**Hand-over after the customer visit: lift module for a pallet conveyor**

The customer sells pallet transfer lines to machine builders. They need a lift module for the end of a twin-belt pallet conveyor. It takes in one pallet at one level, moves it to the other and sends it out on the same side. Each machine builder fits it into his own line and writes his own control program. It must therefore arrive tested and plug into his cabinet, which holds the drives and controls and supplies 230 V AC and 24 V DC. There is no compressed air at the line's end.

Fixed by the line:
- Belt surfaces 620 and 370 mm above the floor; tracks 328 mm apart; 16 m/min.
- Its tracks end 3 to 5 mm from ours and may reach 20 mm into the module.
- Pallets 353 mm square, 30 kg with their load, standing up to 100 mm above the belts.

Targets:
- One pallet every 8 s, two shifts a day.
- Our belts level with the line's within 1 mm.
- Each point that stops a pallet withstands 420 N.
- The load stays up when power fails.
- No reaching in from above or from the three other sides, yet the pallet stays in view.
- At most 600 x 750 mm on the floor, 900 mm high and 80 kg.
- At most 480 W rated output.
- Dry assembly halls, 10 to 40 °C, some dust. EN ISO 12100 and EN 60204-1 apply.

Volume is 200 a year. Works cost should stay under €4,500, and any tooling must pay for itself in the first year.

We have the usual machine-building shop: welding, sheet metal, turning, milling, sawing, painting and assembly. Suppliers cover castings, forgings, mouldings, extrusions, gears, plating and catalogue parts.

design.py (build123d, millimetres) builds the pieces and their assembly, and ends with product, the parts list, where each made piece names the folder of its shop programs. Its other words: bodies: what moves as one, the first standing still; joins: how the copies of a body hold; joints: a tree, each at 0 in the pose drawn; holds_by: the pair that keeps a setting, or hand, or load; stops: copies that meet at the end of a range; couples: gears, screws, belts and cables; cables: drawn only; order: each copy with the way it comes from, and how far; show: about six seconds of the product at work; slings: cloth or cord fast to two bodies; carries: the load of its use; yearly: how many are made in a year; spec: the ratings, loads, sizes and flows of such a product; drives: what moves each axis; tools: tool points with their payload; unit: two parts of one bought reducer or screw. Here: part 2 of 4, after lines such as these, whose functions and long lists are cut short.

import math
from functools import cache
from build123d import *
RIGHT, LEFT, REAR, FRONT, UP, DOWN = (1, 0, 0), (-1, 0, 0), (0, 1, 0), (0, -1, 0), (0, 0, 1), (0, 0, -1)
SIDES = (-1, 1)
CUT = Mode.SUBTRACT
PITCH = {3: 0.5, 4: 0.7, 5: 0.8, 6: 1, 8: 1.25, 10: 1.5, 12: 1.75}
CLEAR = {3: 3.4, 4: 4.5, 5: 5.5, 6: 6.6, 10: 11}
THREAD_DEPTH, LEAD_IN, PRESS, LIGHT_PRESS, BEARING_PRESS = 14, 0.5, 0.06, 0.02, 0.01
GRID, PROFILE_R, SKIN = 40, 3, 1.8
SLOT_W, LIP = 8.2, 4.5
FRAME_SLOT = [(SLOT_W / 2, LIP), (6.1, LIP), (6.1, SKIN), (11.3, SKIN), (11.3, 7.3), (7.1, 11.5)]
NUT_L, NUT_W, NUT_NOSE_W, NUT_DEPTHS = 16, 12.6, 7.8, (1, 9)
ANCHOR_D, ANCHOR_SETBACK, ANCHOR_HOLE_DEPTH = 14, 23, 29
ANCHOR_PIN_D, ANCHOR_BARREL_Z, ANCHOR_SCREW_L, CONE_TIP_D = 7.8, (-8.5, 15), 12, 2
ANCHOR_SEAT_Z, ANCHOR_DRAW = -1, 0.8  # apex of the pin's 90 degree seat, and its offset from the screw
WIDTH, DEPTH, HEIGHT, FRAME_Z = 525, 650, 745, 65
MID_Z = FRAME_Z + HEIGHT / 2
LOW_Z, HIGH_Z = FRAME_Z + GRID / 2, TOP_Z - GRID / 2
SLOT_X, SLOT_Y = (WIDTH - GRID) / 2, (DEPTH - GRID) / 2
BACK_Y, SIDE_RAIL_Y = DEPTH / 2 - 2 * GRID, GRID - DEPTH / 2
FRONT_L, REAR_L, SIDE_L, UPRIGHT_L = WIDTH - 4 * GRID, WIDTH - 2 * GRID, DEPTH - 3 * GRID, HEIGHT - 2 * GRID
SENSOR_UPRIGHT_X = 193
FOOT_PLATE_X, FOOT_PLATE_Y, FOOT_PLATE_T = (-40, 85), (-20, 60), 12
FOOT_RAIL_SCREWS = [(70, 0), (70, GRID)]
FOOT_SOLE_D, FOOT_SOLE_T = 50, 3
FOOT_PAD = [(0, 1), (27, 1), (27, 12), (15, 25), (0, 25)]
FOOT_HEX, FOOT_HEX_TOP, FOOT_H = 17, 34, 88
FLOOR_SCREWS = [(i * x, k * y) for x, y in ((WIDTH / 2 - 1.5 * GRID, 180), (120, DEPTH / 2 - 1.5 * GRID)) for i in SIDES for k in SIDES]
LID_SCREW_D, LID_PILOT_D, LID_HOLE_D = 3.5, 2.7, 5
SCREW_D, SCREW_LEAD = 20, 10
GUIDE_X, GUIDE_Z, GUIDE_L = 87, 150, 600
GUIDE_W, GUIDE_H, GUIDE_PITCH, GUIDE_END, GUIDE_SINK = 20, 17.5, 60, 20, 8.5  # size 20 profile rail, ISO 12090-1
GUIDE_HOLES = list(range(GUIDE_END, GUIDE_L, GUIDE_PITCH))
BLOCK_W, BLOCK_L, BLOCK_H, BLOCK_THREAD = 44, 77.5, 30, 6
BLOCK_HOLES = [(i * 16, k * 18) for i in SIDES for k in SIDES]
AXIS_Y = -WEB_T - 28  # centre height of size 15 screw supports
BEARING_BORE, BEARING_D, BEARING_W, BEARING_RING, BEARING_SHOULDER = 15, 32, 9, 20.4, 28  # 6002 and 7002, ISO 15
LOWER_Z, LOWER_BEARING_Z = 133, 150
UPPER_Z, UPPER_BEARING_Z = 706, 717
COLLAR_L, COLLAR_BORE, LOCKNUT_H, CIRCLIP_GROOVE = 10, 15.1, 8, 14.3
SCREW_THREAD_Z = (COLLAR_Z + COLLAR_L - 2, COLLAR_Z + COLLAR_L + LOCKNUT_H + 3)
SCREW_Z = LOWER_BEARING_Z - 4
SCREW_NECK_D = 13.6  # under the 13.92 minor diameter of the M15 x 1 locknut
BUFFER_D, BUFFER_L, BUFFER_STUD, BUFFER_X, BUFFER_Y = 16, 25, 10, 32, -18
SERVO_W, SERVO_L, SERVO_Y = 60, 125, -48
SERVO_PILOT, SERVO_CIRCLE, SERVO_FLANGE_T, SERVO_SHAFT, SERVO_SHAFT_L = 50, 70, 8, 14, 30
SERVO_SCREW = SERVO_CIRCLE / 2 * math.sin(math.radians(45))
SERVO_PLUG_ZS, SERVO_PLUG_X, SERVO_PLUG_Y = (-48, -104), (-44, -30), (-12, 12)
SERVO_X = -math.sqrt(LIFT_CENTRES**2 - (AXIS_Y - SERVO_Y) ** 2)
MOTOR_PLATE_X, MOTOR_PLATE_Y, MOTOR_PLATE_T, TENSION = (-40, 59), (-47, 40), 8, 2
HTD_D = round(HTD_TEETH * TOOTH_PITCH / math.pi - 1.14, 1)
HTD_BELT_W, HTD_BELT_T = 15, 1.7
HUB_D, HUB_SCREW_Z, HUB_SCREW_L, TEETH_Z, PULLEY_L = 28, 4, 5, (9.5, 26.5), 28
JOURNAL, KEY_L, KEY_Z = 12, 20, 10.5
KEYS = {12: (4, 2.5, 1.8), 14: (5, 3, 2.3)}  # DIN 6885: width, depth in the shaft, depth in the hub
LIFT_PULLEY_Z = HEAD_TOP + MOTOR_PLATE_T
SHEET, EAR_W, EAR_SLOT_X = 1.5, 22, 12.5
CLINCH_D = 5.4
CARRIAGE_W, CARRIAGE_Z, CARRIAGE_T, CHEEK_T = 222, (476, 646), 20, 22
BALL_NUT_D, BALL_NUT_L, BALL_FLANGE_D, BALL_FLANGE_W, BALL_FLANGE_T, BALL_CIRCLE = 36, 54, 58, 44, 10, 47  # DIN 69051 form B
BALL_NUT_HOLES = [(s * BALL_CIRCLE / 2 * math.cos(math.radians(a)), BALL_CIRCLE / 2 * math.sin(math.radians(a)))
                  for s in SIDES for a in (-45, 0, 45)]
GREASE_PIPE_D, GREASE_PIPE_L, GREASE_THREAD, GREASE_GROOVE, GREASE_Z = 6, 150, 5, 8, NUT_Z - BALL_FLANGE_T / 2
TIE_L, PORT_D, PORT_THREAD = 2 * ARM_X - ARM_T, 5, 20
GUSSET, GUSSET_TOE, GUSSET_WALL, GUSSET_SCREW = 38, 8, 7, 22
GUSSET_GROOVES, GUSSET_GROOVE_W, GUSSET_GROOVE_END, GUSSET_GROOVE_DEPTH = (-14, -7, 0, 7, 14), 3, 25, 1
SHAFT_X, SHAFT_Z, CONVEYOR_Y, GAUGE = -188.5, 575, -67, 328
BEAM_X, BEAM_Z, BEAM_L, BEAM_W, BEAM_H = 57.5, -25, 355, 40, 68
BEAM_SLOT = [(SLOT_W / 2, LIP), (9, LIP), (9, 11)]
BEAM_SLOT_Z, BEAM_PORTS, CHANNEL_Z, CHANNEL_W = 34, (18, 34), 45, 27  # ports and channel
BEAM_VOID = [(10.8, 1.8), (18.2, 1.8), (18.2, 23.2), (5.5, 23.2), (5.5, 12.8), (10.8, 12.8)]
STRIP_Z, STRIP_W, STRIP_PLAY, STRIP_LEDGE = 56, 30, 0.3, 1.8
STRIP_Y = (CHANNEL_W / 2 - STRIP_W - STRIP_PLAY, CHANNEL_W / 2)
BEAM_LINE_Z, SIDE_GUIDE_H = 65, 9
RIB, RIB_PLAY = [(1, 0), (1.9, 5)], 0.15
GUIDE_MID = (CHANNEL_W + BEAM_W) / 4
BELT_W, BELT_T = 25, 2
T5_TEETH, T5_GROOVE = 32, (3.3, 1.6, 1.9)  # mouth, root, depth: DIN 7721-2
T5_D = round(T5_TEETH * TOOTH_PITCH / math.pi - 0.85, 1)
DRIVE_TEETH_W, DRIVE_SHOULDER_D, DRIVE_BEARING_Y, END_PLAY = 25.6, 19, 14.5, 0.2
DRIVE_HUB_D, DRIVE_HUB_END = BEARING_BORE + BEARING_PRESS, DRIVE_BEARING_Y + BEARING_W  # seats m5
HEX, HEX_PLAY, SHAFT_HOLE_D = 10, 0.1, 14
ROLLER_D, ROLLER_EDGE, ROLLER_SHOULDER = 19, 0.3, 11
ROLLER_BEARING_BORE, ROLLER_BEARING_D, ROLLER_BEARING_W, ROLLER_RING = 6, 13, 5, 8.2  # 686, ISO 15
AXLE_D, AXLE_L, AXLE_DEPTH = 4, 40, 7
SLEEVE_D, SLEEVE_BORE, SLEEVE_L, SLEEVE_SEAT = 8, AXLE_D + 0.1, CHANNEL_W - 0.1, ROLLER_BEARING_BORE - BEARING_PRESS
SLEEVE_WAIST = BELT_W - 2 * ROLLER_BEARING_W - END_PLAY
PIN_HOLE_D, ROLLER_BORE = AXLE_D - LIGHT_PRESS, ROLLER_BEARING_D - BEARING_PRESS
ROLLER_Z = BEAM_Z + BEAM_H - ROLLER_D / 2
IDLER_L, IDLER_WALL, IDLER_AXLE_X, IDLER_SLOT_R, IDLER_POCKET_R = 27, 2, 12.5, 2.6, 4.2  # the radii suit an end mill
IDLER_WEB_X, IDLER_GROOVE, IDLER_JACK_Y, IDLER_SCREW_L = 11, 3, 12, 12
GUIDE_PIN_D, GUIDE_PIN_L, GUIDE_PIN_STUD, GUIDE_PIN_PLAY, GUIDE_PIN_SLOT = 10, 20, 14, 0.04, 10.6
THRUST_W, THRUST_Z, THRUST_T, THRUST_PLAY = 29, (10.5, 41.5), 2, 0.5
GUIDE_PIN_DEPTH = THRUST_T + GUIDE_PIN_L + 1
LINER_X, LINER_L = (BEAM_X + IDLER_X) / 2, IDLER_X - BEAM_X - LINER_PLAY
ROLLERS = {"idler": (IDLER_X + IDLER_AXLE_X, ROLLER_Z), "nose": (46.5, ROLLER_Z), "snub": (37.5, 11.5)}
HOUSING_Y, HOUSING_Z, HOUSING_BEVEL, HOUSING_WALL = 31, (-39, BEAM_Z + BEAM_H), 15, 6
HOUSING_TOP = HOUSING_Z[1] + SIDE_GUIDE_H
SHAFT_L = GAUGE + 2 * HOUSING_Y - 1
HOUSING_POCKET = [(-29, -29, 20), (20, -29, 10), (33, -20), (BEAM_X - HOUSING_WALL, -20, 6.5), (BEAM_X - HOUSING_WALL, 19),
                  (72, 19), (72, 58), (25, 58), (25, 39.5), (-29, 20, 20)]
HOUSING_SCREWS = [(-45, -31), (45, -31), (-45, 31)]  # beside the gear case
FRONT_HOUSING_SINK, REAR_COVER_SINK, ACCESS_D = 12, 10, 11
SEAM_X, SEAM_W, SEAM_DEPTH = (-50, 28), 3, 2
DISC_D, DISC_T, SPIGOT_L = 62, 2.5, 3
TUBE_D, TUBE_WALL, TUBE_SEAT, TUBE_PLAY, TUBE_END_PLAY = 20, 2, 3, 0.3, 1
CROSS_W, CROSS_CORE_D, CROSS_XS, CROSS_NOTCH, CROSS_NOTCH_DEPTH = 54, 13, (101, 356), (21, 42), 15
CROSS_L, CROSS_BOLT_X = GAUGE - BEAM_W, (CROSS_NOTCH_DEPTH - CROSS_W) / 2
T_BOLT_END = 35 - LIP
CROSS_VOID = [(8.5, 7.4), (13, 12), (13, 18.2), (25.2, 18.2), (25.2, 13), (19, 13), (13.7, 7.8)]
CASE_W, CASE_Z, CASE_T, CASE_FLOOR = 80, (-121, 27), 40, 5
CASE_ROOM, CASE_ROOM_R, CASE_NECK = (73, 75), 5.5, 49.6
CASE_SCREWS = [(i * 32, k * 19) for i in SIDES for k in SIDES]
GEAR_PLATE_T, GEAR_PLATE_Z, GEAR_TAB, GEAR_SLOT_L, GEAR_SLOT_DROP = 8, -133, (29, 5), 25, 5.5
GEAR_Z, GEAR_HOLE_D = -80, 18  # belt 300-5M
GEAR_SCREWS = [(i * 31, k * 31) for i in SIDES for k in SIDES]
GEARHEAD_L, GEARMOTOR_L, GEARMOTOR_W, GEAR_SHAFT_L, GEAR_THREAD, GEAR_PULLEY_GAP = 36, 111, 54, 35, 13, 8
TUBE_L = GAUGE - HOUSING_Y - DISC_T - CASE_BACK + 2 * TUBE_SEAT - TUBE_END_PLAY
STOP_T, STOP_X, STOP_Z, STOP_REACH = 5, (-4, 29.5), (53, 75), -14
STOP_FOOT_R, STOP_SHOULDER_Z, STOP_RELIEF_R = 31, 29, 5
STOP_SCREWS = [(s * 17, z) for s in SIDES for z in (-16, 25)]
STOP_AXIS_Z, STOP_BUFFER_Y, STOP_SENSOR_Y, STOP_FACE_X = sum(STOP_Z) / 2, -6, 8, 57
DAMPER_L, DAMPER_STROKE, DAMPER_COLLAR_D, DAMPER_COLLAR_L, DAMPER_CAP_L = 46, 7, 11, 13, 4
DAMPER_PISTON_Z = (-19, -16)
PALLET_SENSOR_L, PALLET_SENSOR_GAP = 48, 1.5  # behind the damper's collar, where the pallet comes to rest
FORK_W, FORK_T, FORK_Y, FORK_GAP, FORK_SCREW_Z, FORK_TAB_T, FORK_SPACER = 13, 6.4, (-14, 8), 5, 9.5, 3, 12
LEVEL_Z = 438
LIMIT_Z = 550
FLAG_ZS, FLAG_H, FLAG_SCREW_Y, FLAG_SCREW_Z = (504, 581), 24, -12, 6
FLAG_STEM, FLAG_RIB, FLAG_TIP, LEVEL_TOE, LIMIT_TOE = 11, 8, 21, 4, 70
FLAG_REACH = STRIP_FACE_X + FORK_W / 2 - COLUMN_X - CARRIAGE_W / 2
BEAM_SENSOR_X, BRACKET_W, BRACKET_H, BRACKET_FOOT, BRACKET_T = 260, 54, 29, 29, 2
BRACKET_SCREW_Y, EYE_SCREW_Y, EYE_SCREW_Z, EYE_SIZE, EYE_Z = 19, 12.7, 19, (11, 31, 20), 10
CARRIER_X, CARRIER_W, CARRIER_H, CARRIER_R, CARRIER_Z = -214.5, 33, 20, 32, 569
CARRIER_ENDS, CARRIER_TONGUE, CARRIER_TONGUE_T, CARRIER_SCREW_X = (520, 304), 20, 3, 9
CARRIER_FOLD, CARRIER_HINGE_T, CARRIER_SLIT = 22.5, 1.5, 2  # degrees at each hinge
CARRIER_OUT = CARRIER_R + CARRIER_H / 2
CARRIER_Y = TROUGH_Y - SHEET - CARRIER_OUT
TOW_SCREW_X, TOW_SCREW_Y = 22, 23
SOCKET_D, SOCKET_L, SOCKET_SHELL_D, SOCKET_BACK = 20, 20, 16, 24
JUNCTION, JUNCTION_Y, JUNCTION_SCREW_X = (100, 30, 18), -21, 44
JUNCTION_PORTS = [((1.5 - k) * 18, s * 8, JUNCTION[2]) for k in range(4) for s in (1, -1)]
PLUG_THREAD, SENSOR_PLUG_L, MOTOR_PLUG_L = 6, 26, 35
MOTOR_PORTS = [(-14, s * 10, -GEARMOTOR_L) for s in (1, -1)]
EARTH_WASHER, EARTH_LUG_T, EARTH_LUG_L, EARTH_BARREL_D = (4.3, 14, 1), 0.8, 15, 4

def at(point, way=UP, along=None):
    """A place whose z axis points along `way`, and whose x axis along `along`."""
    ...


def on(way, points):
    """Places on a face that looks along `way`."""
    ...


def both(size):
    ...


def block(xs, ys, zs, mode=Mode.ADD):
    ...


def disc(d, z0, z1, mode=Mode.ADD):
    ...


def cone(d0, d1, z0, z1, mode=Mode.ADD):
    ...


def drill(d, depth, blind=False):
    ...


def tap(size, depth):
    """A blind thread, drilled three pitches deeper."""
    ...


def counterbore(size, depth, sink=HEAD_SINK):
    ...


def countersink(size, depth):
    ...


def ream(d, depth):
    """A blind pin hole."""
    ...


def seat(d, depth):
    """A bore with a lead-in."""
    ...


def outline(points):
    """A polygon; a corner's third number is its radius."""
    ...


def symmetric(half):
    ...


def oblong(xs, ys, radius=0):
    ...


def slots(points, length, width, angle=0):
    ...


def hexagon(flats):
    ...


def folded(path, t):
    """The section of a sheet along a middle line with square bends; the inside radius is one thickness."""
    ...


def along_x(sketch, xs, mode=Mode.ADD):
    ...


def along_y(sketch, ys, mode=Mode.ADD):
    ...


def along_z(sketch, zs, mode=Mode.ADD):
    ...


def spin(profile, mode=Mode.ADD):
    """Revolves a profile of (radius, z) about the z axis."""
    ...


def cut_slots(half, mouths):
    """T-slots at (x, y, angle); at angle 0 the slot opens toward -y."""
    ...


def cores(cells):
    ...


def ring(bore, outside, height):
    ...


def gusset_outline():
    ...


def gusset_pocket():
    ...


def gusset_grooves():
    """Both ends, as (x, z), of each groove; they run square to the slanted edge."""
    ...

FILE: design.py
def make_corner_bracket():
    with BuildPart() as bracket:
        along_y(gusset_outline(), both(GUSSET))
        along_z(gusset_pocket(), (-GUSSET, -GUSSET_WALL), CUT)
        for a, b in gusset_grooves():
            groove = slots([((a[0] + b[0]) / 2, (a[1] + b[1]) / 2)], math.dist(a, b) + GUSSET_GROOVE_W, GUSSET_GROOVE_W, -45)
            for s in SIDES:
                along_y(groove, (s * GUSSET / 2, s * (GUSSET / 2 - GUSSET_GROOVE_DEPTH)), CUT)
        for way, point in ((UP, (GUSSET_SCREW, 0, 0)), (LEFT, (0, 0, -GUSSET_SCREW))):
            with on(way, [point]):
                drill(CLEAR[6], GUSSET_WALL)
    return bracket.part


def flag(reach, toe_z, toe):
    """A cranked vane on the carriage's side; its toe passes through a fork sensor."""
    half, low = SHEET / 2, min(-FLAG_H / 2, toe_z + toe / 2 - LEVEL_TOE)
    with BuildPart() as vane:
        along_z(folded([(half, -CARRIAGE_T), (half, -half), (reach, -half), (reach, FLAG_STEM)], SHEET), (low, FLAG_H / 2))
        block((0, reach - FLAG_RIB), (-CARRIAGE_T, 0), (low - 1, -FLAG_H / 2), CUT)
        block((reach - half, reach + half), (FLAG_STEM, FLAG_TIP), (toe_z - toe / 2, toe_z + toe / 2))
        with on(LEFT, [(0, FLAG_SCREW_Y, s * FLAG_SCREW_Z) for s in SIDES]):
            drill(CLEAR[4], SHEET)
    return vane.part


def make_level_flag():
    return flag(FLAG_REACH, LEVEL_Z - FLAG_ZS[0], LEVEL_TOE)


def make_limit_flag():
    """Its toe keeps a limit sensor tripped through the overtravel and 18 mm on into the buffers."""
    return flag(FLAG_REACH + FORK_SPACER, LIMIT_Z - FLAG_ZS[1], LIMIT_TOE)


def make_carrier_bracket():
    """Tows the carrier's moving end from the underside of the rear housing cover; the origin lies below the drive pulley."""
    half, x = BRACKET_T / 2, CARRIER_X - SHAFT_X
    reach = CARRIER_Y - CARRIER_OUT - (CONVEYOR_Y + GAUGE / 2)
    screw_z = CARRIER_ENDS[0] - CARRIER_TONGUE / 2 - SHAFT_Z - HOUSING_Z[0]
    with BuildPart() as bracket:
        along_x(folded([(TOW_SCREW_Y - 8, -half), (reach - half, -half), (reach - half, screw_z - 9)], BRACKET_T),
                (x - CARRIER_W / 2, TOW_SCREW_X + 8))
        with on(UP, [(s * TOW_SCREW_X, TOW_SCREW_Y, 0) for s in SIDES]):
            drill(CLEAR[4], BRACKET_T)
        with on(REAR, [(x + s * CARRIER_SCREW_X, reach, screw_z) for s in SIDES]):
            drill(CLEAR[4], BRACKET_T)
    return bracket.part


# ---------------------------------------------------------------- conveyor


def beam_mouths():
    return [(0, 0, 0)] + [(s * BEAM_W / 2, BEAM_SLOT_Z, s * 90) for s in SIDES]


def beam_section():
    """The belt returns in the open channel; the wear strip is laid over it on two ledges. The dovetail rib takes the side guide."""
    with BuildSketch() as section:
        add(oblong(both(BEAM_W), (0, BEAM_H), 1))
        cut_slots(BEAM_SLOT, beam_mouths())
        add(oblong(both(BEAM_W - 4.4), (CHANNEL_Z, STRIP_Z - 2)), mode=CUT)
        add(oblong((-CHANNEL_W / 2, CHANNEL_W / 2 - STRIP_LEDGE), (CHANNEL_Z, STRIP_Z)), mode=CUT)
        add(oblong(STRIP_Y, (STRIP_Z, BEAM_H)), mode=CUT)
        for s in SIDES:
            add(outline([(s * y, z) for y, z in BEAM_VOID]), mode=CUT)
        with Locations(*[(0, z) for z in BEAM_PORTS]):
            Circle(PORT_D / 2, mode=CUT)
        with Locations(*[(s * BEAM_W / 2, BEAM_LINE_Z) for s in SIDES]):
            Rectangle(2, 1.5, mode=CUT)
        add(Pos(GUIDE_MID, BEAM_H) * outline(symmetric(RIB)))
    return section.sketch


def make_belt_beam():
    with BuildPart() as beam:
        along_x(beam_section(), both(BEAM_L))
        for s in SIDES:
            with on((s, 0, 0), [(s * BEAM_L / 2, 0, z) for z in BEAM_PORTS]):
                drill(6, PORT_THREAD)
    return beam.part


def make_wear_strip():
    """The belt holds it down, and its inner edge lies between the walls of both housings."""
    with BuildPart() as strip:
        Box(LINER_L, STRIP_W, BEAM_H - STRIP_Z)
    return strip.part


def side_guide_section():
    half = (BEAM_W - CHANNEL_W) / 4
    with BuildSketch() as section:
        add(outline(symmetric([(half, 0, 0.5), (half, SIDE_GUIDE_H, 1.5)])))
        add(outline(symmetric([(y + RIB_PLAY, z + k * RIB_PLAY) for k, (y, z) in enumerate(RIB)])), mode=CUT)
    return section.sketch


def make_side_guide():
    with BuildPart() as guide:
        along_x(side_guide_section(), both(LINER_L))
    return guide.part


def cross_section():
    with BuildSketch() as section:
        RectangleRounded(CROSS_W, GRID, PROFILE_R)
        cut_slots(FRAME_SLOT, [(0, s * GRID / 2, 90 + s * 90) for s in SIDES] + [(s * CROSS_W / 2, 0, s * 90) for s in SIDES])
        Circle(CROSS_CORE_D / 2, mode=CUT)
        for s in SIDES:
            add(outline([(s * x, z) for x, z in CROSS_VOID] + [(s * x, -z) for x, z in reversed(CROSS_VOID)]), mode=CUT)
    return section.sketch


def make_cross_member():
    """At each end a T-bolt lies in the left slot, with its nut in the notch."""
    with BuildPart() as member:
        along_y(cross_section(), both(CROSS_L))
        for s in SIDES:
            block((-CROSS_W / 2, CROSS_NOTCH_DEPTH - CROSS_W / 2), [s * (CROSS_L / 2 - y) for y in CROSS_NOTCH], both(GRID), CUT)
    return member.part


def housing_plan():
    half = [(BEAM_X - HOUSING_BEVEL, -HOUSING_Y), (BEAM_X, -BEAM_W / 2), (BEAM_X, BEAM_W / 2), (BEAM_X - HOUSING_BEVEL, HOUSING_Y)]
    return outline(symmetric(half))


def housing_bores(side, pin_hole):
    """Bearing seat and roller pin holes in the wall on that side of the belt."""
    y, way = side * CHANNEL_W / 2, (0, -side, 0)
    with on(way, [(0, y, 0)]):
        drill(BEARING_SHOULDER, HOUSING_Y)
        seat(BEARING_D, DRIVE_HUB_END + END_PLAY - CHANNEL_W / 2)
    with on(way, [(ROLLERS[name][0], y, ROLLERS[name][1]) for name in ("nose", "snub")]):
        ream(pin_hole, AXLE_DEPTH)


def drive_housing(side):
    """`side` points to the strand's outer side. On both strands the cover screws enter from the rear."""
    with BuildPart() as housing:
        along_z(housing_plan(), HOUSING_Z)
        split(bisect_by=Plane((0, side * CHANNEL_W / 2, 0), z_dir=(0, -side, 0)))
        along_y(outline(HOUSING_POCKET), both(CHANNEL_W), CUT)
        with BuildSketch(Plane.XY.offset(HOUSING_Z[1])):
            add(oblong(SEAM_X, both(CHANNEL_W)))
            add(oblong((SEAM_X[0] + SEAM_W, SEAM_X[1]), both(CHANNEL_W - 2 * SEAM_W)), mode=CUT)
        extrude(amount=-SEAM_DEPTH, mode=CUT)
        housing_bores(-side, PIN_HOLE_D)
        with on(LEFT, [(-BEAM_X, 0, BEAM_Z + z) for z in BEAM_PORTS]):
            drill(ACCESS_D, BEAM_X)
        with on(RIGHT, [(BEAM_X, 0, BEAM_Z + z) for z in BEAM_PORTS]):
            drill(CLEAR[6], HOUSING_WALL)
        if side > 0:
            with on(REAR, [(x, CHANNEL_W / 2, z) for x, z in HOUSING_SCREWS]):
                tap(5, 11)
        else:
            with on(REAR, [(x, HOUSING_Y, z) for x, z in HOUSING_SCREWS]):
                counterbore(5, 2 * HOUSING_Y, FRONT_HOUSING_SINK)
            with on(REAR, [(x, HOUSING_Y, z) for x, z in CASE_SCREWS]):
                tap(5, 11)
    return housing.part


def make_front_drive_housing():
    return drive_housing(-1)


def make_rear_drive_housing():
    return drive_housing(1)


def housing_cover(side):
    out, face = (0, side, 0), side * HOUSING_Y
    with BuildPart() as cover:
        along_z(housing_plan(), (HOUSING_Z[0], HOUSING_TOP))
        split(bisect_by=Plane((0, side * CHANNEL_W / 2, 0), z_dir=out))
        housing_bores(side, AXLE_D + LIGHT_PRESS)
        with on(out, [(x, face, z) for x, z in STOP_SCREWS]):
            tap(5, 12.5)
        if side > 0:
            with on(REAR, [(x, face, z) for x, z in HOUSING_SCREWS]):
                counterbore(5, HOUSING_Y, REAR_COVER_SINK)
            with on(DOWN, [(s * TOW_SCREW_X, TOW_SCREW_Y, HOUSING_Z[0]) for s in SIDES]):
                tap(4, 10)
        else:
            with on(REAR, [(x, -CHANNEL_W / 2, z) for x, z in HOUSING_SCREWS]):
                tap(5, 9)
    return cover.part


def make_front_housing_cover():
    return housing_cover(-1)


def make_rear_housing_cover():
    return housing_cover(1)


def make_tube_flange():
    with BuildPart() as flange:
        disc(DISC_D, 0, DISC_T)
        disc(BEARING_SHOULDER + PRESS, LEAD_IN - SPIGOT_L, 0)
        cone(BEARING_SHOULDER + PRESS - 2 * LEAD_IN, BEARING_SHOULDER + PRESS, -SPIGOT_L, LEAD_IN - SPIGOT_L)
        Hole(SHAFT_HOLE_D / 2)
        with on(UP, [(0, 0, DISC_T)]):
            drill(TUBE_D + TUBE_PLAY, TUBE_SEAT)
    return flange.part


def make_guard_tube():
    return ring(TUBE_D - 2 * TUBE_WALL, TUBE_D, TUBE_L)


def make_cross_shaft():
    end = SHAFT_L / 2
    with BuildPart() as shaft:
        along_z(hexagon(HEX), both(SHAFT_L))
        spin([(0, -end), (HEX / 2 - 1, -end), (HEX / 2 + 1, 2 - end), (HEX / 2 + 1, end - 2), (HEX / 2 - 1, end), (0, end)], Mode.INTERSECT)
    return shaft.part


@cache
def t5_section():
    mouth, root, depth = T5_GROOVE
    groove = outline([(-depth, -root / 2), (0, -mouth / 2), (0, mouth / 2), (-depth, root / 2)])
    with BuildSketch() as section:
        Circle(T5_D / 2)
        with PolarLocations(T5_D / 2, T5_TEETH):
            add(groove, mode=CUT)
    return section.sketch


def make_drive_pulley():
    with BuildPart() as pulley:
        disc(DRIVE_HUB_D, -DRIVE_HUB_END, DRIVE_HUB_END)
        chamfer(pulley.edges().filter_by(GeomType.CIRCLE), LEAD_IN)
        disc(DRIVE_SHOULDER_D, -DRIVE_BEARING_Y, DRIVE_BEARING_Y)
        along_z(t5_section(), both(DRIVE_TEETH_W))
        along_z(hexagon(HEX + HEX_PLAY), both(2 * DRIVE_HUB_END), CUT)
    return pulley.part


def make_roller():
    """Both bearings are pressed in to a shoulder, and shut the sleeve in between them."""
    with BuildPart() as roller:
        disc(ROLLER_D, *both(BELT_W))
        for s in SIDES:
            disc(ROLLER_BORE, s * BELT_W / 2, s * (BELT_W / 2 - ROLLER_BEARING_W), CUT)
        rims = roller.edges().filter_by(GeomType.CIRCLE).group_by(Axis.Z)
        chamfer(rims[0] + rims[-1], ROLLER_EDGE)
        Hole(ROLLER_SHOULDER / 2)
    return roller.part


def make_roller_sleeve():
    """Carries the bearings' inner rings; its ends keep the roller off the housing's walls."""
    with BuildPart() as sleeve:
        disc(SLEEVE_SEAT, *both(SLEEVE_L))
        chamfer(sleeve.edges().filter_by(GeomType.CIRCLE), ROLLER_EDGE)
        disc(SLEEVE_D, *both(SLEEVE_WAIST))
        Hole(SLEEVE_BORE / 2)
    return sleeve.part


def idler_outline():
    return outline(symmetric([(BEAM_W / 2, 0, 2), (BEAM_W / 2, BEAM_H + SIDE_GUIDE_H)]))


def idler_slots(mouths):
    slot = outline(symmetric([(SLOT_W / 2, -LIP), BEAM_SLOT[0], *((*corner, IDLER_SLOT_R) for corner in BEAM_SLOT[1:])]))
    with BuildSketch() as section:
        with Locations(*[Location((x, y, 0), angle) for x, y, angle in mouths]):
            add(slot)
    return section.sketch


def idler_pocket():
    return oblong(both(CHANNEL_W), (CHANNEL_Z, BEAM_H + 2 * SIDE_GUIDE_H), IDLER_POCKET_R)


def thrust_outline(play=0):
    return oblong(both(THRUST_W + 2 * play), (THRUST_Z[0] - play, THRUST_Z[1] + play), 3)


def guide_pin_slot():
    return slots([(0, BEAM_PORTS[0])], GUIDE_PIN_SLOT, GUIDE_PIN_D, 90)


def make_thrust_plate():
    """The guide pins clamp it to the beam's end, where it bridges the slots for the jack screws."""
    with BuildPart() as plate:
        along_x(thrust_outline(), (0, THRUST_T))
        with on(LEFT, [(0, 0, z) for z in BEAM_PORTS]):
            drill(CLEAR[6], THRUST_T)
    return plate.part


def idler_housing(side):
    """Carries on the beam's outline and slots, with the side guide as a lip on that side.

    It slides on two guide pins. A jack screw in each side slot tensions and tracks the belt, and a set screw locks the setting.
    """
    with BuildPart() as housing:
        along_x(idler_outline(), (0, IDLER_L))
        along_x(idler_slots(beam_mouths()[:1]), (0, IDLER_L), CUT)
        along_x(idler_slots(beam_mouths()[1:]), (IDLER_WEB_X, IDLER_L), CUT)
        with Locations(*[(0, s * BEAM_W / 2, BEAM_SLOT_Z) for s in SIDES]):
            block((0, IDLER_L), both(2 * IDLER_GROOVE), both(SLOT_W), CUT)
        block((0, IDLER_L), (-side * BEAM_W / 2, side * CHANNEL_W / 2), (BEAM_H, BEAM_H + SIDE_GUIDE_H), CUT)
        along_x(idler_pocket(), (0, IDLER_L - IDLER_WALL), CUT)
        along_x(thrust_outline(THRUST_PLAY), (0, THRUST_T), CUT)
        along_x(guide_pin_slot(), (0, GUIDE_PIN_DEPTH), CUT)
        with on(LEFT, [(THRUST_T, 0, BEAM_PORTS[1])]):
            seat(GUIDE_PIN_D, GUIDE_PIN_DEPTH - THRUST_T)
        with on(LEFT, [(0, s * IDLER_JACK_Y, BEAM_SLOT_Z) for s in SIDES]):
            drill(4, IDLER_WEB_X)
        with on(REAR, [(IDLER_AXLE_X, BEAM_W / 2, BEAM_PORTS[0])]):
            drill(4, BEAM_W / 2)
        with on(REAR, [(IDLER_AXLE_X, BEAM_W / 2, ROLLER_Z - BEAM_Z)]):
            countersink(AXLE_D, BEAM_W / 2)
            drill(AXLE_D, BEAM_W)  # the front wall is tapped right through, so the axle's end lies open
    return housing.part


def make_rear_idler_housing():
    return idler_housing(1)


def make_front_idler_housing():
    return idler_housing(-1)


def case_room():
    with BuildSketch() as room:
        with Locations((0, GEAR_Z)):
            RectangleRounded(*CASE_ROOM, CASE_ROOM_R)
        with Locations((0, GEAR_Z / 2)):
            SlotCenterToCenter(-GEAR_Z, CASE_NECK, rotation=90)
    return room.sketch


def case_slots():
    return slots([(x, GEAR_Z + z) for x, z in GEAR_SCREWS], CLEAR[5] + 2 * TENSION, CLEAR[5], 90)


def make_gear_case():
    """Holds the belt from the gearmotor to the cross shaft; the gearmotor slides on its back to tension it."""
    with BuildPart() as case:
        block(both(CASE_W), (0, CASE_T), CASE_Z)
        along_y(case_room(), (0, CASE_T - CASE_FLOOR), CUT)
        along_y(case_slots(), (0, CASE_T), CUT)
        with on(REAR, [(0, CASE_T, 0)]):
            drill(SHAFT_HOLE_D, CASE_FLOOR)
            drill(TUBE_D + TUBE_PLAY, TUBE_SEAT)
        with on(REAR, [(0, CASE_T, GEAR_Z)]):
            drill(JOURNAL + 3 * TENSION, CASE_FLOOR)
        with on(REAR, [(x, CASE_T, z) for x, z in CASE_SCREWS]):
            counterbore(5, CASE_T)
        with on(LEFT, [(-CASE_W / 2, CASE_T - GEAR_PULLEY_GAP - HUB_SCREW_Z, 0)]):
            drill(CLEAR[4], CASE_W / 2)  # a key frees the cross shaft from its pulley
    return case.part


def gear_plate_slots():
    return slots([(x, GEAR_Z + z - GEAR_SLOT_DROP) for x, z in GEAR_SCREWS], GEAR_SLOT_L, CLEAR[5], 90)


def make_slotted_plate():
    """Closes the gear case; a key reaches the gearmotor's screws through the slots."""
    tab, drop = GEAR_TAB[0] / 2, GEAR_TAB[1]
    with BuildPart() as plate:
        along_y(outline(symmetric([(tab, GEAR_PLATE_Z - drop, 1), (tab, GEAR_PLATE_Z, 3.5), (CASE_W / 2, GEAR_PLATE_Z, 3),
                                   (CASE_W / 2, CASE_Z[1])])), (0, GEAR_PLATE_T))
        along_y(gear_plate_slots(), (0, GEAR_PLATE_T), CUT)
        with on(FRONT, [(0, 0, 0)]):
            drill(SHAFT_HOLE_D, GEAR_PLATE_T)
        with on(FRONT, [(x, 0, z) for x, z in CASE_SCREWS]):
            drill(CLEAR[5], GEAR_PLATE_T)
    return plate.part

def make_rear_stop_bracket():
    """Reaches over the belt with a damper and a sensor; its round foot, about the origin, shuts the cross shaft in."""
    x, y, bend = STOP_X[1] - STOP_T / 2, HOUSING_Y + STOP_T / 2, STOP_X[1] - 2 * STOP_T
    r, apex = STOP_FOOT_R, STOP_SHOULDER_Z + STOP_FOOT_R
    with BuildPart() as bracket:
        along_z(folded([(STOP_X[0], y), (x, y), (x, STOP_REACH)], STOP_T), STOP_Z)
        fillet(bracket.edges().filter_by(Axis.X).group_by(Axis.Y)[0], 3)
        with BuildSketch(Plane.XZ.offset(-HOUSING_Y)):
            Circle(r)
            add(outline([(-r, 0), (r, 0), (r, STOP_SHOULDER_Z, 5), (apex - STOP_Z[0], STOP_Z[0], STOP_RELIEF_R), (bend, STOP_Z[0]),
                         (bend, STOP_Z[1]), (STOP_X[0], STOP_Z[1]), (STOP_X[0], apex + STOP_X[0], 5), (-r, STOP_SHOULDER_Z, 5)]))
        extrude(amount=STOP_T, dir=REAR)
        with on(FRONT, [(across, HOUSING_Y, z) for across, z in STOP_SCREWS]):
            drill(CLEAR[5], STOP_T)
        with on(RIGHT, [(STOP_X[1], place, STOP_AXIS_Z) for place in (STOP_BUFFER_Y, STOP_SENSOR_Y)]):
            drill(8, STOP_T)
    return bracket.part


def make_front_stop_bracket():
    return mirror(make_rear_stop_bracket(), Plane.XZ)


# ---------------------------------------------------------------- bought parts

CAP_HEADS = {3: (5.5, 2.5), 4: (7, 3), 5: (8.5, 4), 6: (10, 5)}
BUTTON_HEADS = {3: (5.7, 2), 4: (7.6, 2.5), 5: (9.5, 3), 6: (10.5, 4), 10: (17.5, 6)}


@cache
def make_cap_screw(size, length):
    head, key = CAP_HEADS[size]
    with BuildPart() as screw:
        spin([(0, -length), (size / 2, -length), (size / 2, 0), (head / 2, 0), (head / 2, 0.9 * size), (0.45 * head, size), (0, size)])
        along_z(hexagon(key), (0.45 * size, size), CUT)
    return screw.part


@cache
def make_button_screw(size, length):
    (head, key), high = BUTTON_HEADS[size], 0.55 * size
    with BuildPart() as screw:
        spin([(0, -length), (size / 2, -length), (size / 2, 0), (head / 2, 0), (head / 2, 0.15 * high),
              (0.45 * head, 0.4 * high), (0.24 * head, high), (0, high)])
        along_z(hexagon(key), (0.3 * high, high), CUT)
    return screw.part


@cache
def make_countersunk_screw(size, length):
    with BuildPart() as screw:
        spin([(0, -length), (size / 2, -length), (size / 2, -0.62 * size), (1.12 * size, 0), (0, 0)])
        along_z(hexagon(BUTTON_HEADS[size][1]), (-0.44 * size, 0), CUT)
    return screw.part


@cache
def make_set_screw(size, length):
    with BuildPart() as screw:
        disc(size, -length, 0)
        along_z(hexagon(size / 2), (-0.39 * length, 0), CUT)
    return screw.part


def make_anchor_set_screw():
    point = 4 - CONE_TIP_D / 2
    with BuildPart() as screw:
        spin([(0, -ANCHOR_SCREW_L), (CONE_TIP_D / 2, -ANCHOR_SCREW_L), (4, point - ANCHOR_SCREW_L), (4, 0), (0, 0)])
        along_z(hexagon(4), (-4, 0), CUT)
    return screw.part


def make_tapping_screw(length):
    with BuildPart() as screw:
        spin([(0, -length), (0.35, -length), (LID_SCREW_D / 2, 2.8 - length), (LID_SCREW_D / 2, 0), (3.3, 0), (3.3, 1.7), (2.25, 2.9), (0, 2.9)])
        with Locations((0, 0, 2.9)), PolarLocations(0, 2, angular_range=180):
            Box(3.6, 0.8, 3, mode=CUT)
    return screw.part


@cache
def make_nut(size, flats, height, flange=0):
    with BuildPart() as nut:
        along_z(hexagon(flats), (0, height))
        if flange:
            disc(flange, 0, 1.2)
        Hole(size / 2)
    return nut.part


def make_square_nut():
    with BuildPart() as nut:
        block(both(5.5), both(5.5), (0, 1.8))
        Hole(3 / 2)
    return nut.part


def make_clinch_nut():
    with BuildPart() as nut:
        disc(7.9, 0, 2)
        disc(CLINCH_D, -0.9, 0)
        Hole(4 / 2)
    return nut.part


@cache
def make_slot_nut(size):
    """z = 0 is the profile's face."""
    top, bottom = NUT_DEPTHS
    with BuildPart() as nut:
        along_x(outline(symmetric([(NUT_W / 2, -bottom), (NUT_W / 2, -LIP), (NUT_NOSE_W / 2, -LIP), (NUT_NOSE_W / 2, -top)])), both(NUT_L))
        Hole(size / 2)
    return nut.part


def make_anchor_pin():
    """Its head lies behind the lips of the mating slot; the set screw's cone draws it in by the far flank of its seat."""
    with BuildPart() as pin:
        with on(RIGHT, [(0, 0, 0)]):
            disc(ANCHOR_D, -LIP - 3.5, -LIP)
            disc(ANCHOR_PIN_D, -LIP, ANCHOR_SETBACK + 10)
        with Locations((ANCHOR_SETBACK - ANCHOR_DRAW, 0, ANCHOR_SEAT_Z)):
            cone(0, 2 * ANCHOR_PIN_D, 0, ANCHOR_PIN_D, CUT)
    return pin.part


def make_anchor_barrel():
    with BuildPart() as barrel:
        disc(ANCHOR_D - 0.1, *ANCHOR_BARREL_Z)
        disc(8, 0, ANCHOR_BARREL_Z[1], CUT)
        with on(RIGHT, [(ANCHOR_D / 2, 0, 0)]):
            drill(ANCHOR_PIN_D + 0.05, ANCHOR_D)
    return barrel.part


def make_dowel(d, length):
    with BuildPart() as pin:
        disc(d, 0, length)
        chamfer(pin.edges().filter_by(GeomType.CIRCLE), d / 10)
    return pin.part


def make_guide_pin():
    with BuildPart() as pin:
        disc(GUIDE_PIN_D - GUIDE_PIN_PLAY, 0, GUIDE_PIN_L)
        chamfer(pin.edges().sort_by(Axis.Z)[-1], LEAD_IN)
        disc(6, -GUIDE_PIN_STUD, 0)
        along_z(hexagon(5), (GUIDE_PIN_L - 4, GUIDE_PIN_L), CUT)
    return pin.part


def make_t_bolt():
    """It is slid in from the beam's end; its square neck can't turn between the slot's lips."""
    with BuildPart() as bolt:
        block(both(NUT_NOSE_W), both(17.5), (-LIP - 4, -LIP))
        block(both(NUT_NOSE_W), both(NUT_NOSE_W), (-LIP, -0.5))
        disc(6, -LIP, T_BOLT_END)
    return bolt.part


def make_levelling_foot():
    with BuildPart() as foot:
        spin(FOOT_PAD)
        along_z(hexagon(FOOT_HEX), (FOOT_PAD[-1][1], FOOT_HEX_TOP))
        disc(12, FOOT_HEX_TOP, FOOT_H)
        disc(FOOT_SOLE_D, 0, FOOT_SOLE_T, CUT)
    return foot.part


def make_foot_sole():
    with BuildPart() as sole:
        disc(FOOT_SOLE_D, 0, FOOT_SOLE_T)
    return sole.part


def guide_section(gap=0):
    half = GUIDE_W / 2 + gap
    return outline(symmetric([(half, 0), (half, -6 - gap), (half - 2.5, -8.5 - gap), (half - 2.5, gap - 11), (half, gap - 13.5),
                              (half, -16), (half - 1.5, -GUIDE_H - gap)]))


def make_guide_rail():
    with BuildPart() as rail:
        along_z(guide_section(), (0, GUIDE_L))
        with on(FRONT, [(0, -GUIDE_H, z) for z in GUIDE_HOLES]):
            drill(6, GUIDE_H)
            drill(9.5, GUIDE_SINK)
    return rail.part


def make_guide_block():
    with BuildPart() as runner:
        block(both(BLOCK_W), (-BLOCK_H, -4.6), both(50.5))
        along_z(oblong(both(BLOCK_W - 1), (0.6 - BLOCK_H, -4.6), 2), both(BLOCK_L))  # ball returns and wipers
        with Locations((0, 6 - BLOCK_H)):
            disc(6, BLOCK_L / 2, BLOCK_L / 2 + 9)  # grease nipple
        along_z(guide_section(0.03), both(BLOCK_L), CUT)
        with on(FRONT, [(x, -BLOCK_H, z) for x, z in BLOCK_HOLES]):
            drill(5, BLOCK_THREAD)
    return runner.part


def keyseat(shaft, z):
    width, depth, _ = KEYS[shaft]
    along_x(slots([(0, z)], KEY_L, width, 90), (shaft / 2 - depth, shaft), CUT)


@cache
def make_key(shaft):
    """The origin lies on the shaft's axis."""
    width, depth, _ = KEYS[shaft]
    with BuildPart() as key:
        along_x(slots([(0, 0)], KEY_L, width, 90), (shaft / 2 - depth, shaft / 2 - depth + width))
    return key.part


def make_ball_screw():
    """The ball track is left plain"""
    with BuildPart() as screw:
        with Locations((0, 0, -SCREW_Z)):
            disc(BEARING_BORE, SCREW_Z, LOWER_BEARING_Z - 1.1)
            disc(CIRCLIP_GROOVE, SCREW_Z, LOWER_BEARING_Z)
            disc(BEARING_BORE, LOWER_BEARING_Z, SCREW_THREAD_Z[1])
            disc(SCREW_D, LOWER_BEARING_Z + BEARING_W, UPPER_BEARING_Z)
            disc(SCREW_NECK_D, SCREW_THREAD_Z[1], LIFT_PULLEY_Z)
            disc(JOURNAL, LIFT_PULLEY_Z, LIFT_PULLEY_Z + PULLEY_L - 1)
        ends = screw.edges().filter_by(GeomType.CIRCLE).sort_by(Axis.Z)
        chamfer([ends[0], ends[-1]], LEAD_IN)
        keyseat(JOURNAL, LIFT_PULLEY_Z + KEY_Z - SCREW_Z)
    return screw.part


def make_ball_nut():
    with BuildPart() as nut:
        disc(BALL_FLANGE_D, -BALL_FLANGE_T, 0)
        block(both(BALL_FLANGE_D + 2), both(BALL_FLANGE_W), (-BALL_FLANGE_T, 0), Mode.INTERSECT)
        disc(BALL_NUT_D - 0.04, 0, BALL_NUT_L - BALL_FLANGE_T)
        with on(FRONT, [(0, -BALL_FLANGE_W / 2, -BALL_FLANGE_T / 2)]):
            drill(6, GREASE_THREAD + 2)  # grease port
        Hole(SCREW_D / 2 + 0.05)
        with Locations(*BALL_NUT_HOLES):
            Hole(CLEAR[6] / 2)
    return nut.part


def make_grease_pipe():
    """The origin is the mouth of the ball nut's grease port; the nipple looks out of the frame's open side."""
    end = GREASE_PIPE_L
    with BuildPart() as pipe:
        block(both(9), (0.5 - GREASE_GROOVE, 0), both(9))
        with on(REAR, [(0, 0, 0)]):
            disc(6, 0, GREASE_THREAD)
        with on(RIGHT, [(0, -GREASE_GROOVE / 2, 0)]):
            disc(GREASE_PIPE_D, 0, end - 6)
            cone(GREASE_PIPE_D, 4.5, end - 6, end - 4)
            cone(4.5, 6.5, end - 4, end - 2)
            cone(6.5, 4, end - 2, end)
    return pipe.part


def make_circlip():
    with BuildPart() as clip:
        disc(18.7, 0, 1)
        block((7, 11), both(8), (0, 1))
        Hole(CIRCLIP_GROOVE / 2)
        block((0, 12), both(1.5), (0, 1), CUT)
    return clip.part


def make_servo_motor():
    """Flange at z = 0; below it the stator, the brake and the encoder's cap."""
    relief = SERVO_SCREW - 4.75
    with BuildPart() as motor:
        along_z(oblong(both(SERVO_W), both(SERVO_W), 6), (-SERVO_L, 0))
        for i in SIDES:
            for k in SIDES:
                along_z(oblong((i * relief, i * SERVO_W), (k * relief, k * SERVO_W), 4), (-SERVO_L, -SERVO_FLANGE_T), CUT)
        for y in (-11, 0, 11):
            block((SERVO_W / 2 - 1, SERVO_W), (y - 2, y + 2), (-SERVO_L, -SERVO_FLANGE_T), CUT)
        for z in SERVO_PLUG_ZS:
            along_y(oblong((SERVO_PLUG_X[0], SERVO_PLUG_X[1] + 3), (z - 10, z + 10), 3), SERVO_PLUG_Y)
        disc(SERVO_PILOT - 0.04, 0, 3)
        disc(SERVO_SHAFT + 0.1, -40.1, 3, CUT)
        with GridLocations(2 * SERVO_SCREW, 2 * SERVO_SCREW, 2, 2):
            drill(CLEAR[5], SERVO_FLANGE_T)
    return motor.part


def motor_shaft(d, inside, length, key_z):
    with BuildPart() as shaft:
        disc(d, -inside, length)
        chamfer(shaft.edges().sort_by(Axis.Z)[-1], LEAD_IN)
        keyseat(d, key_z)
    return shaft.part


def make_servo_shaft():
    return motor_shaft(SERVO_SHAFT, 40, SERVO_SHAFT_L, MOTOR_PLATE_T + KEY_Z)


def make_gearmotor():
    with BuildPart() as motor:
        along_z(oblong(both(CASE_W), both(CASE_W), 6), (-GEARHEAD_L, 0))
        along_z(oblong(both(GEARMOTOR_W), both(GEARMOTOR_W), 4), (-GEARMOTOR_L, 0))
        drill(JOURNAL + 0.1, 30.1)
        with Locations(*GEAR_SCREWS):
            drill(5, GEAR_THREAD)
        with on(DOWN, MOTOR_PORTS):
            drill(12, PLUG_THREAD + 2)
    return motor.part


def make_gearmotor_shaft():
    return motor_shaft(JOURNAL, 30, GEAR_SHAFT_L, GEAR_PULLEY_GAP + KEY_Z)


def belt_loop(wheels, offset):
    """All that a belt encloses. Wheels are (x, y, radius) anticlockwise; a negative radius runs on the belt's back."""
    circles = [(Vector(x, y), r + offset) for x, y, r in wheels]
    runs = []
    for (a, ra), (b, rb) in zip(circles, circles[1:] + circles[:1]):
        way = (b - a).normalized().rotate(Axis.Z, math.degrees(math.asin((ra - rb) / (b - a).length)))
        out = Vector(way.Y, -way.X)
        runs.append((a + out * ra, b + out * rb, way))
    with BuildSketch() as loop:
        with BuildLine():
            for (start, end, way), following in zip(runs, runs[1:] + runs[:1]):
                Line(start, end)
                TangentArc(end, following[0], tangent=way)
        make_face()
    return loop.sketch


def belt(wheels, width, thickness):
    """A toothed belt is drawn as its back, lying on the pulleys' tips"""
    with BuildPart() as band:
        along_z(belt_loop(wheels, thickness), both(width))
        along_z(belt_loop(wheels, 0), both(width), CUT)
    return band.part


def make_lift_belt():
    return belt([(0, 0, HTD_D / 2), (SERVO_X, SERVO_Y - AXIS_Y, HTD_D / 2)], HTD_BELT_W, HTD_BELT_T)


def make_gear_belt():
    return belt([(0, 0, HTD_D / 2), (0, GEAR_Z, HTD_D / 2)], HTD_BELT_W, HTD_BELT_T)


def make_conveyor_belt():
    r = ROLLER_D / 2
    return belt([(0, 0, T5_D / 2), (*ROLLERS["snub"], -r - BELT_T), (*ROLLERS["idler"], r), (*ROLLERS["nose"], r)], BELT_W, BELT_T)


@cache
def make_fork_sensor():
    with BuildPart() as sensor:
        block((0, FORK_W), FORK_Y, both(FORK_T))
        block(((FORK_W - FORK_GAP) / 2, (FORK_W + FORK_GAP) / 2), (FORK_Y[0], FORK_Y[0] + 9), both(FORK_T), CUT)
        block((0, FORK_TAB_T), both(FORK_T), both(2 * FORK_SCREW_Z + 7))
        with on(RIGHT, [(FORK_TAB_T, 0, s * FORK_SCREW_Z) for s in SIDES]):
            drill(CLEAR[3], FORK_TAB_T)
    return sensor.part


def make_tie_mount():
    with BuildPart() as mount:
        block((0, 8), both(23), both(11))
        block((3, 8), both(8), both(11), CUT)
        for s in SIDES:
            block((1.5, 6.5), (s * 4, s * 12), both(7), CUT)
        with on(LEFT, [(0, 0, 0)]):
            drill(CLEAR[3], 3)
    return mount.part


@cache
def make_light_beam_sensor():
    """A miniature photoelectric case with M3 holes 25.4 apart; the lens looks along z."""
    thick, wide, high = EYE_SIZE
    with BuildPart() as sensor:
        along_x(oblong(both(wide), (0, high), 1.5), (-thick, 0))
        with Locations((-thick / 2, 0)):
            disc(7, high, high + 0.5)
        with on(RIGHT, [(0, s * EYE_SCREW_Y, EYE_SCREW_Z - EYE_Z) for s in SIDES]):
            drill(3, thick)
    return sensor.part


def make_pallet_sensor():
    """M8 x 1 barrel of IEC 60947-5-2; its face is at z = 0."""
    with BuildPart() as sensor:
        spin([(0, 0), (3.2, 0), (3.2, -5), (4, -5), (4, -38), (2.2, -38), (2.2, -42), (3, -42),
              (3, -PALLET_SENSOR_L), (0, -PALLET_SENSOR_L)])
    return sensor.part


def make_pallet_buffer():
    """A shock absorber with its adjusting knob behind; the face of its stop collar is at z = 0."""
    collar, end = DAMPER_COLLAR_D / 2, -DAMPER_L
    with BuildPart() as buffer:
        spin([(0, 0), (collar, 0), (collar, -DAMPER_COLLAR_L), (4, -DAMPER_COLLAR_L), (4, end), (2, end), (2, end - 3), (3, end - 3),
              (3, end - 9), (0, end - 9)])
        drill(7, DAMPER_STROKE + DAMPER_CAP_L)
        drill(2.6, -DAMPER_PISTON_Z[1])
        disc(5.1, DAMPER_PISTON_Z[0] - DAMPER_STROKE, DAMPER_PISTON_Z[1], CUT)
    return buffer.part


def make_pallet_buffer_plunger():
    cap, (low, high) = DAMPER_STROKE - DAMPER_CAP_L, DAMPER_PISTON_Z
    with BuildPart() as plunger:
        spin([(0, DAMPER_STROKE), (3.3, DAMPER_STROKE, 1), (3.3, cap), (1.25, cap), (1.25, high), (2.5, high), (2.5, low), (0, low)])
    return plunger.part


def make_lift_buffer():
    with BuildPart() as buffer:
        spin([(0, -BUFFER_STUD), (3, -BUFFER_STUD), (3, 0), (BUFFER_D / 2, 0), (BUFFER_D / 2, BUFFER_L, 2), (0, BUFFER_L)])
    return buffer.part


def carrier_band(inner, outer):
    """The carrier's arch between two radii, in (y, z) about the middle of its bend."""
    with BuildSketch() as band:
        Circle(outer)
        Circle(inner, mode=CUT)
        split(bisect_by=Plane.ZX)
        for s, end in zip(SIDES, CARRIER_ENDS):
            add(oblong((s * inner, s * outer), (end - CARRIER_Z, 0)))
    return band.sketch


def carrier_notches():
    """One at each hinge of the outer skin: open in the straight legs, shut to a slit in the arch."""
    hinge_r, inner = CARRIER_OUT - CARRIER_HINGE_T, CARRIER_R - CARRIER_H / 2 - 1
    link, gape = hinge_r * math.radians(CARRIER_FOLD), (hinge_r - inner) * math.tan(math.radians(CARRIER_FOLD / 2))
    with BuildSketch() as notches:
        slit = oblong((inner, hinge_r), both(0.2))
        with PolarLocations(0, round(180 / CARRIER_FOLD), start_angle=CARRIER_FOLD / 2, angular_range=180):
            add(slit)
        for s, end in zip(SIDES, CARRIER_ENDS):
            vee = outline([(s * hinge_r, 0), (s * inner, -gape), (s * inner, gape)])
            with Locations(*[(0, -(k + 0.5) * link) for k in range(int((CARRIER_Z - end) / link))]):
                add(vee)
    return notches.sketch


def make_cable_carrier():
    """A one-piece band with a tongue at each end. Its links meet at the bend radius; leads are pressed in through the inner wall's slit."""
    inner = CARRIER_R - CARRIER_H / 2
    with BuildPart() as carrier:
        along_x(carrier_band(inner, CARRIER_OUT), both(CARRIER_W))
        along_x(carrier_band(inner + 2, CARRIER_OUT - CARRIER_TONGUE_T), both(CARRIER_W - 6), CUT)
        along_x(carrier_band(inner - 1, CARRIER_R), both(CARRIER_SLIT), CUT)
        along_x(carrier_notches(), both(CARRIER_W), CUT)
        for s, end in zip(SIDES, CARRIER_ENDS):
            low = end - CARRIER_Z
            block(both(CARRIER_W), (s * CARRIER_OUT, s * (CARRIER_OUT - CARRIER_TONGUE_T)), (low - CARRIER_TONGUE, low))
            with on((0, s, 0), [(i * CARRIER_SCREW_X, s * CARRIER_OUT, low - CARRIER_TONGUE / 2) for i in SIDES]):
                drill(CLEAR[4], CARRIER_TONGUE_T)
    return carrier.part


def make_cable_comb():
    with BuildPart() as comb:
        block(both(CARRIER_W - 3), (-CARRIER_TONGUE_T, 0), (-6, 8))
        for s in SIDES:
            block((s * 13, s * (CARRIER_W / 2)), (-10, 0), (-10, 8))
        with on(REAR, [(s * CARRIER_SCREW_X, 0, 0) for s in SIDES]):
            drill(CLEAR[4], CARRIER_TONGUE_T)
    return comb.part


def make_sensor_hub():
    length, width, height = JUNCTION
    with BuildPart() as hub:
        along_z(oblong(both(length), both(width), 4), (0, height))
        with on(UP, JUNCTION_PORTS):
            drill(8, PLUG_THREAD + 2)
        with on(UP, [(s * JUNCTION_SCREW_X, 0, height) for s in SIDES]):
            drill(CLEAR[4], height)
    return hub.part


def make_lead_plug(size, length):
    """A moulded plug with a screw lock, IEC 61076-2."""
    with BuildPart() as lead_plug:
        disc(size, -PLUG_THREAD, 0)
        disc(size + 2, 0, length - 8)
        cone(size + 2, size - 3, length - 8, length)
    return lead_plug.part


def make_earth_lug():
    """The barrel points along x."""
    with BuildPart() as lug:
        disc(8, 0, EARTH_LUG_T)
        block((0, EARTH_LUG_L), both(3), (0, EARTH_LUG_T))
        with on(RIGHT, [(EARTH_LUG_L, 0, EARTH_BARREL_D / 2 + EARTH_LUG_T / 2)]):
            disc(EARTH_BARREL_D, -8, 0)
        Hole(EARTH_WASHER[0] / 2)
    return lug.part


def make_socket():
    """It is put through the bracket from inside with its lead on; the shell grips the lead and its screen."""
    with BuildPart() as socket:
        disc(SOCKET_D, -BRACKET_T, SOCKET_L)
        along_z(hexagon(24), (-BRACKET_T - 3, -BRACKET_T))
        disc(SOCKET_SHELL_D, -SOCKET_BACK, 0)
        disc(16, 8, SOCKET_L, CUT)
        block(both(2), (6.5, 9), (8, SOCKET_L))  # the key that clocks its plug
        with PolarLocations(4.5, 6):
            disc(1.5, 8, 16)
    return socket.part


# ---------------------------------------------------------------- the pieces and their places

PIECES, PLACES, BODIES, PROFILES, HOSTS = {}, {}, {"frame": []}, {}, {}
PROFILE, PLATE = ("aluminium 6063-T6", "aluminium"), ("aluminium 6061-T6", "aluminium")
PLATED, STAINLESS = ("mild steel S235", "zinc steel"), ("stainless steel 304", "stainless steel")
BLACKENED, CLEAR_PC, ACETAL = ("steel C45", "blackened steel"), ("PC", "clear"), ("acetal (POM)", "#404040 plastic")
DARK_ABS, BLACK_S355 = ("ABS", "#404040 plastic"), ("structural steel S355", "blackened steel")
TURNED, PLATED_SHEET = ("stainless steel 303", "stainless steel"), ("steel DC01", "zinc steel")
LIGHT_SHEET, GREY_PLATE = ("steel DC01", "#e8e8e8 paint"), ("aluminium 6061-T6", "#909090 anodised aluminium")
STEEL = {"material": "steel", "finish": "zinc steel"}
GROUND = {"material": "bearing steel 100Cr6", "finish": "steel"}
BLACK = {"material": "PA6", "finish": "black plastic"}


def enter(name, entry, places, body):
    """`body` is one name for all copies, or a list with one for each."""
    PIECES[name], PLACES[name] = entry, list(places)
    for k, copy in enumerate(every(name)):
        BODIES.setdefault(body if isinstance(body, str) else body[k], []).append(copy)


def made(name, stock, places, body="frame"):
    enter(name, {"folder": name.lower().replace(" ", "_"), "material": stock[0], "finish": stock[1]}, places, body)


def bought(name, what, places, body="frame", **more):
    enter(name, {"bought": what, **more}, places, body)


def every(*names, where=lambda point: True):
    return [f"{name}-{k}" for name in names for k, place in enumerate(PLACES[name], 1) if where(place.position)]


def place_of(copy):
    name, _, number = copy.rpartition("-")
    return PLACES[name][int(number) - 1]


def upon(name, way, points):
    """Places on every copy of a piece, given in that piece's coordinates."""
    return [place * at(point, way) for place in PLACES[name] for point in points]


def thread(d, start, end, male=False, pitch=None):
    return {"male": male, "d": d, "pitch": pitch or PITCH[d], "from": list(start), "to": list(end)}


def axial_thread(d, z0, z1, male=False, pitch=None):
    return [thread(d, (0, 0, z0), (0, 0, z1), male, pitch)]


def slotted(name, axis, *extent):
    """Notes a profile that takes slot nuts: the way of its slots and its extent, in its own coordinates."""
    for copy in every(name):
        PROFILES[copy] = (tuple(Plane(place_of(copy) * at((0, 0, 0), axis)).z_dir), extent)


def host_of(point):
    for copy, (_, extent) in PROFILES.items():
        if all(low < v < high for v, (low, high) in zip((place_of(copy).inverse() * point).position, extent)):
            return copy


SLOT_NUTS = {4: [], 6: []}


def into_slots(name, what, places, grip, body="frame"):
    """Screws that go through `grip` of work into slot nuts."""
    bought(name, what, places, body)
    for place in places:
        face = place * Pos(Z=-grip)
        host = host_of(face * Pos(Z=-LIP))
        SLOT_NUTS[screw_size(what)[0]].append((at(face.position, tuple(Plane(face).z_dir), PROFILES[host][0]), host, body))


def screw_size(what):
    return tuple(int(v) for v in what.partition(" M")[2].split("x"))


def bearings(name, what, places, inner, outer, **more):
    bought(f"{name} inner ring", what, places, inner, **more)
    bought(f"{name} outer ring", what, places, outer, **more)


# Screws and set screws in metal get medium thread lock; those through the panels get none, as it cracks polycarbonate.

# Frame
POSTS = [((s * (WIDTH / 2 - GRID), -SLOT_Y), (-s, 0, 0), s < 0) for s in SIDES] + [((s * SLOT_X, DEPTH / 2 - GRID), FRONT, s < 0) for s in SIDES]
RAILS = {
    "Front top rail": (1, FRONT_L, [at((-FRONT_L / 2, -SLOT_Y, HIGH_Z))]),
    "Left top rail": (1, SIDE_L, [at((-SLOT_X, SIDE_RAIL_Y, HIGH_Z), UP, REAR)]),
    "Right top rail": (1, SIDE_L, [at((SLOT_X, SIDE_RAIL_Y, HIGH_Z), UP, REAR)]),
    "Rear rail": (2, REAR_L, [at((-REAR_L / 2, BACK_Y + GRID, z), way) for z, way in ((LOW_Z, DOWN), (HIGH_Z, UP))]),
    "Front bottom rail": (2, FRONT_L, [at((-FRONT_L / 2, SIDE_RAIL_Y, LOW_Z))]),
    "Side bottom rail": (2, SIDE_L, [at((s * (WIDTH / 2 - GRID), SIDE_RAIL_Y, LOW_Z), UP, REAR) for s in SIDES]),
    "Sensor upright": (1, UPRIGHT_L, [at((SENSOR_UPRIGHT_X, BACK_Y + GRID / 2, FRAME_Z + GRID), REAR, UP)]),
}
made("Post", PROFILE, [at((*middle, FRAME_Z), UP, inward) for middle, inward, _ in POSTS])
slotted("Post", UP, both(2 * GRID), both(GRID), (0, HEIGHT))
ANCHORS = []
for rail_name, (rail_cells, rail_length, rail_places) in RAILS.items():
    made(rail_name, PROFILE, rail_places)
    slotted(rail_name, RIGHT, (0, rail_length), both(rail_cells * GRID), both(GRID))
    ANCHORS += [(copy, place_of(copy) * at((x, y, 0), UP, inward)) for copy in every(rail_name)
                for x, inward in ((0, RIGHT), (rail_length, LEFT)) for y in cores(rail_cells)]
ANCHOR = "anchor connector for slot 8"
bought("Anchor pin", ANCHOR, [place for _, place in ANCHORS], **STEEL)
bought("Anchor barrel", ANCHOR, upon("Anchor pin", UP, [(ANCHOR_SETBACK, 0, 0)]), **STEEL,
       threads=axial_thread(8, ANCHOR_BARREL_Z[1], 0))
bought("Anchor set screw", "cone point set screw ISO 4027 M8x12",
       upon("Anchor barrel", UP, [(0, 0, ANCHOR_SEAT_Z + ANCHOR_DRAW + CONE_TIP_D / 2 + ANCHOR_SCREW_L)]), **STEEL,
       threads=axial_thread(8, 0, 3 - ANCHOR_SCREW_L, male=True))

SOLE_Z = FRAME_Z - FOOT_PLATE_T
made("Foot plate", PLATED, [at((*middle, FRAME_Z - FOOT_PLATE_T / 2), UP if upright else DOWN, inward) for middle, inward, upright in POSTS])


def under_feet(points):
    return [at((place.position.X, place.position.Y, SOLE_Z), DOWN) for place in upon("Foot plate", UP, points)]


bought("Post screw", "ISO7380 M10x35", under_feet([(x, 0) for x in cores(2)]))
into_slots("Foot plate screw", "ISO4762 M6x20", under_feet(FOOT_RAIL_SCREWS), FOOT_PLATE_T)
FOOT = "levelling foot M12, pad 54 with non-slip rubber sole, 5 kN"
bought("Levelling foot", FOOT, [Pos(*middle) for middle, _, _ in POSTS], material="steel",
       finish="chrome", grams=200, threads=axial_thread(12, FOOT_HEX_TOP, FOOT_H, male=True))
bought("Foot sole", FOOT, PLACES["Levelling foot"], material="rubber NBR", finish="black rubber")
bought("Foot locknut", "ISO4032 M12", under_feet([(0, 0)]))
made("Sheet floor", PLATED_SHEET, [Pos(Z=FRAME_Z)])
into_slots("Sheet floor screw", "ISO7380 M4x10", upon("Sheet floor", DOWN, [(x, y, -SHEET) for x, y in FLOOR_SCREWS]), SHEET)

# Panels
made("Front panel", CLEAR_PC, [at((0, -DEPTH / 2, MID_Z), FRONT, RIGHT)])
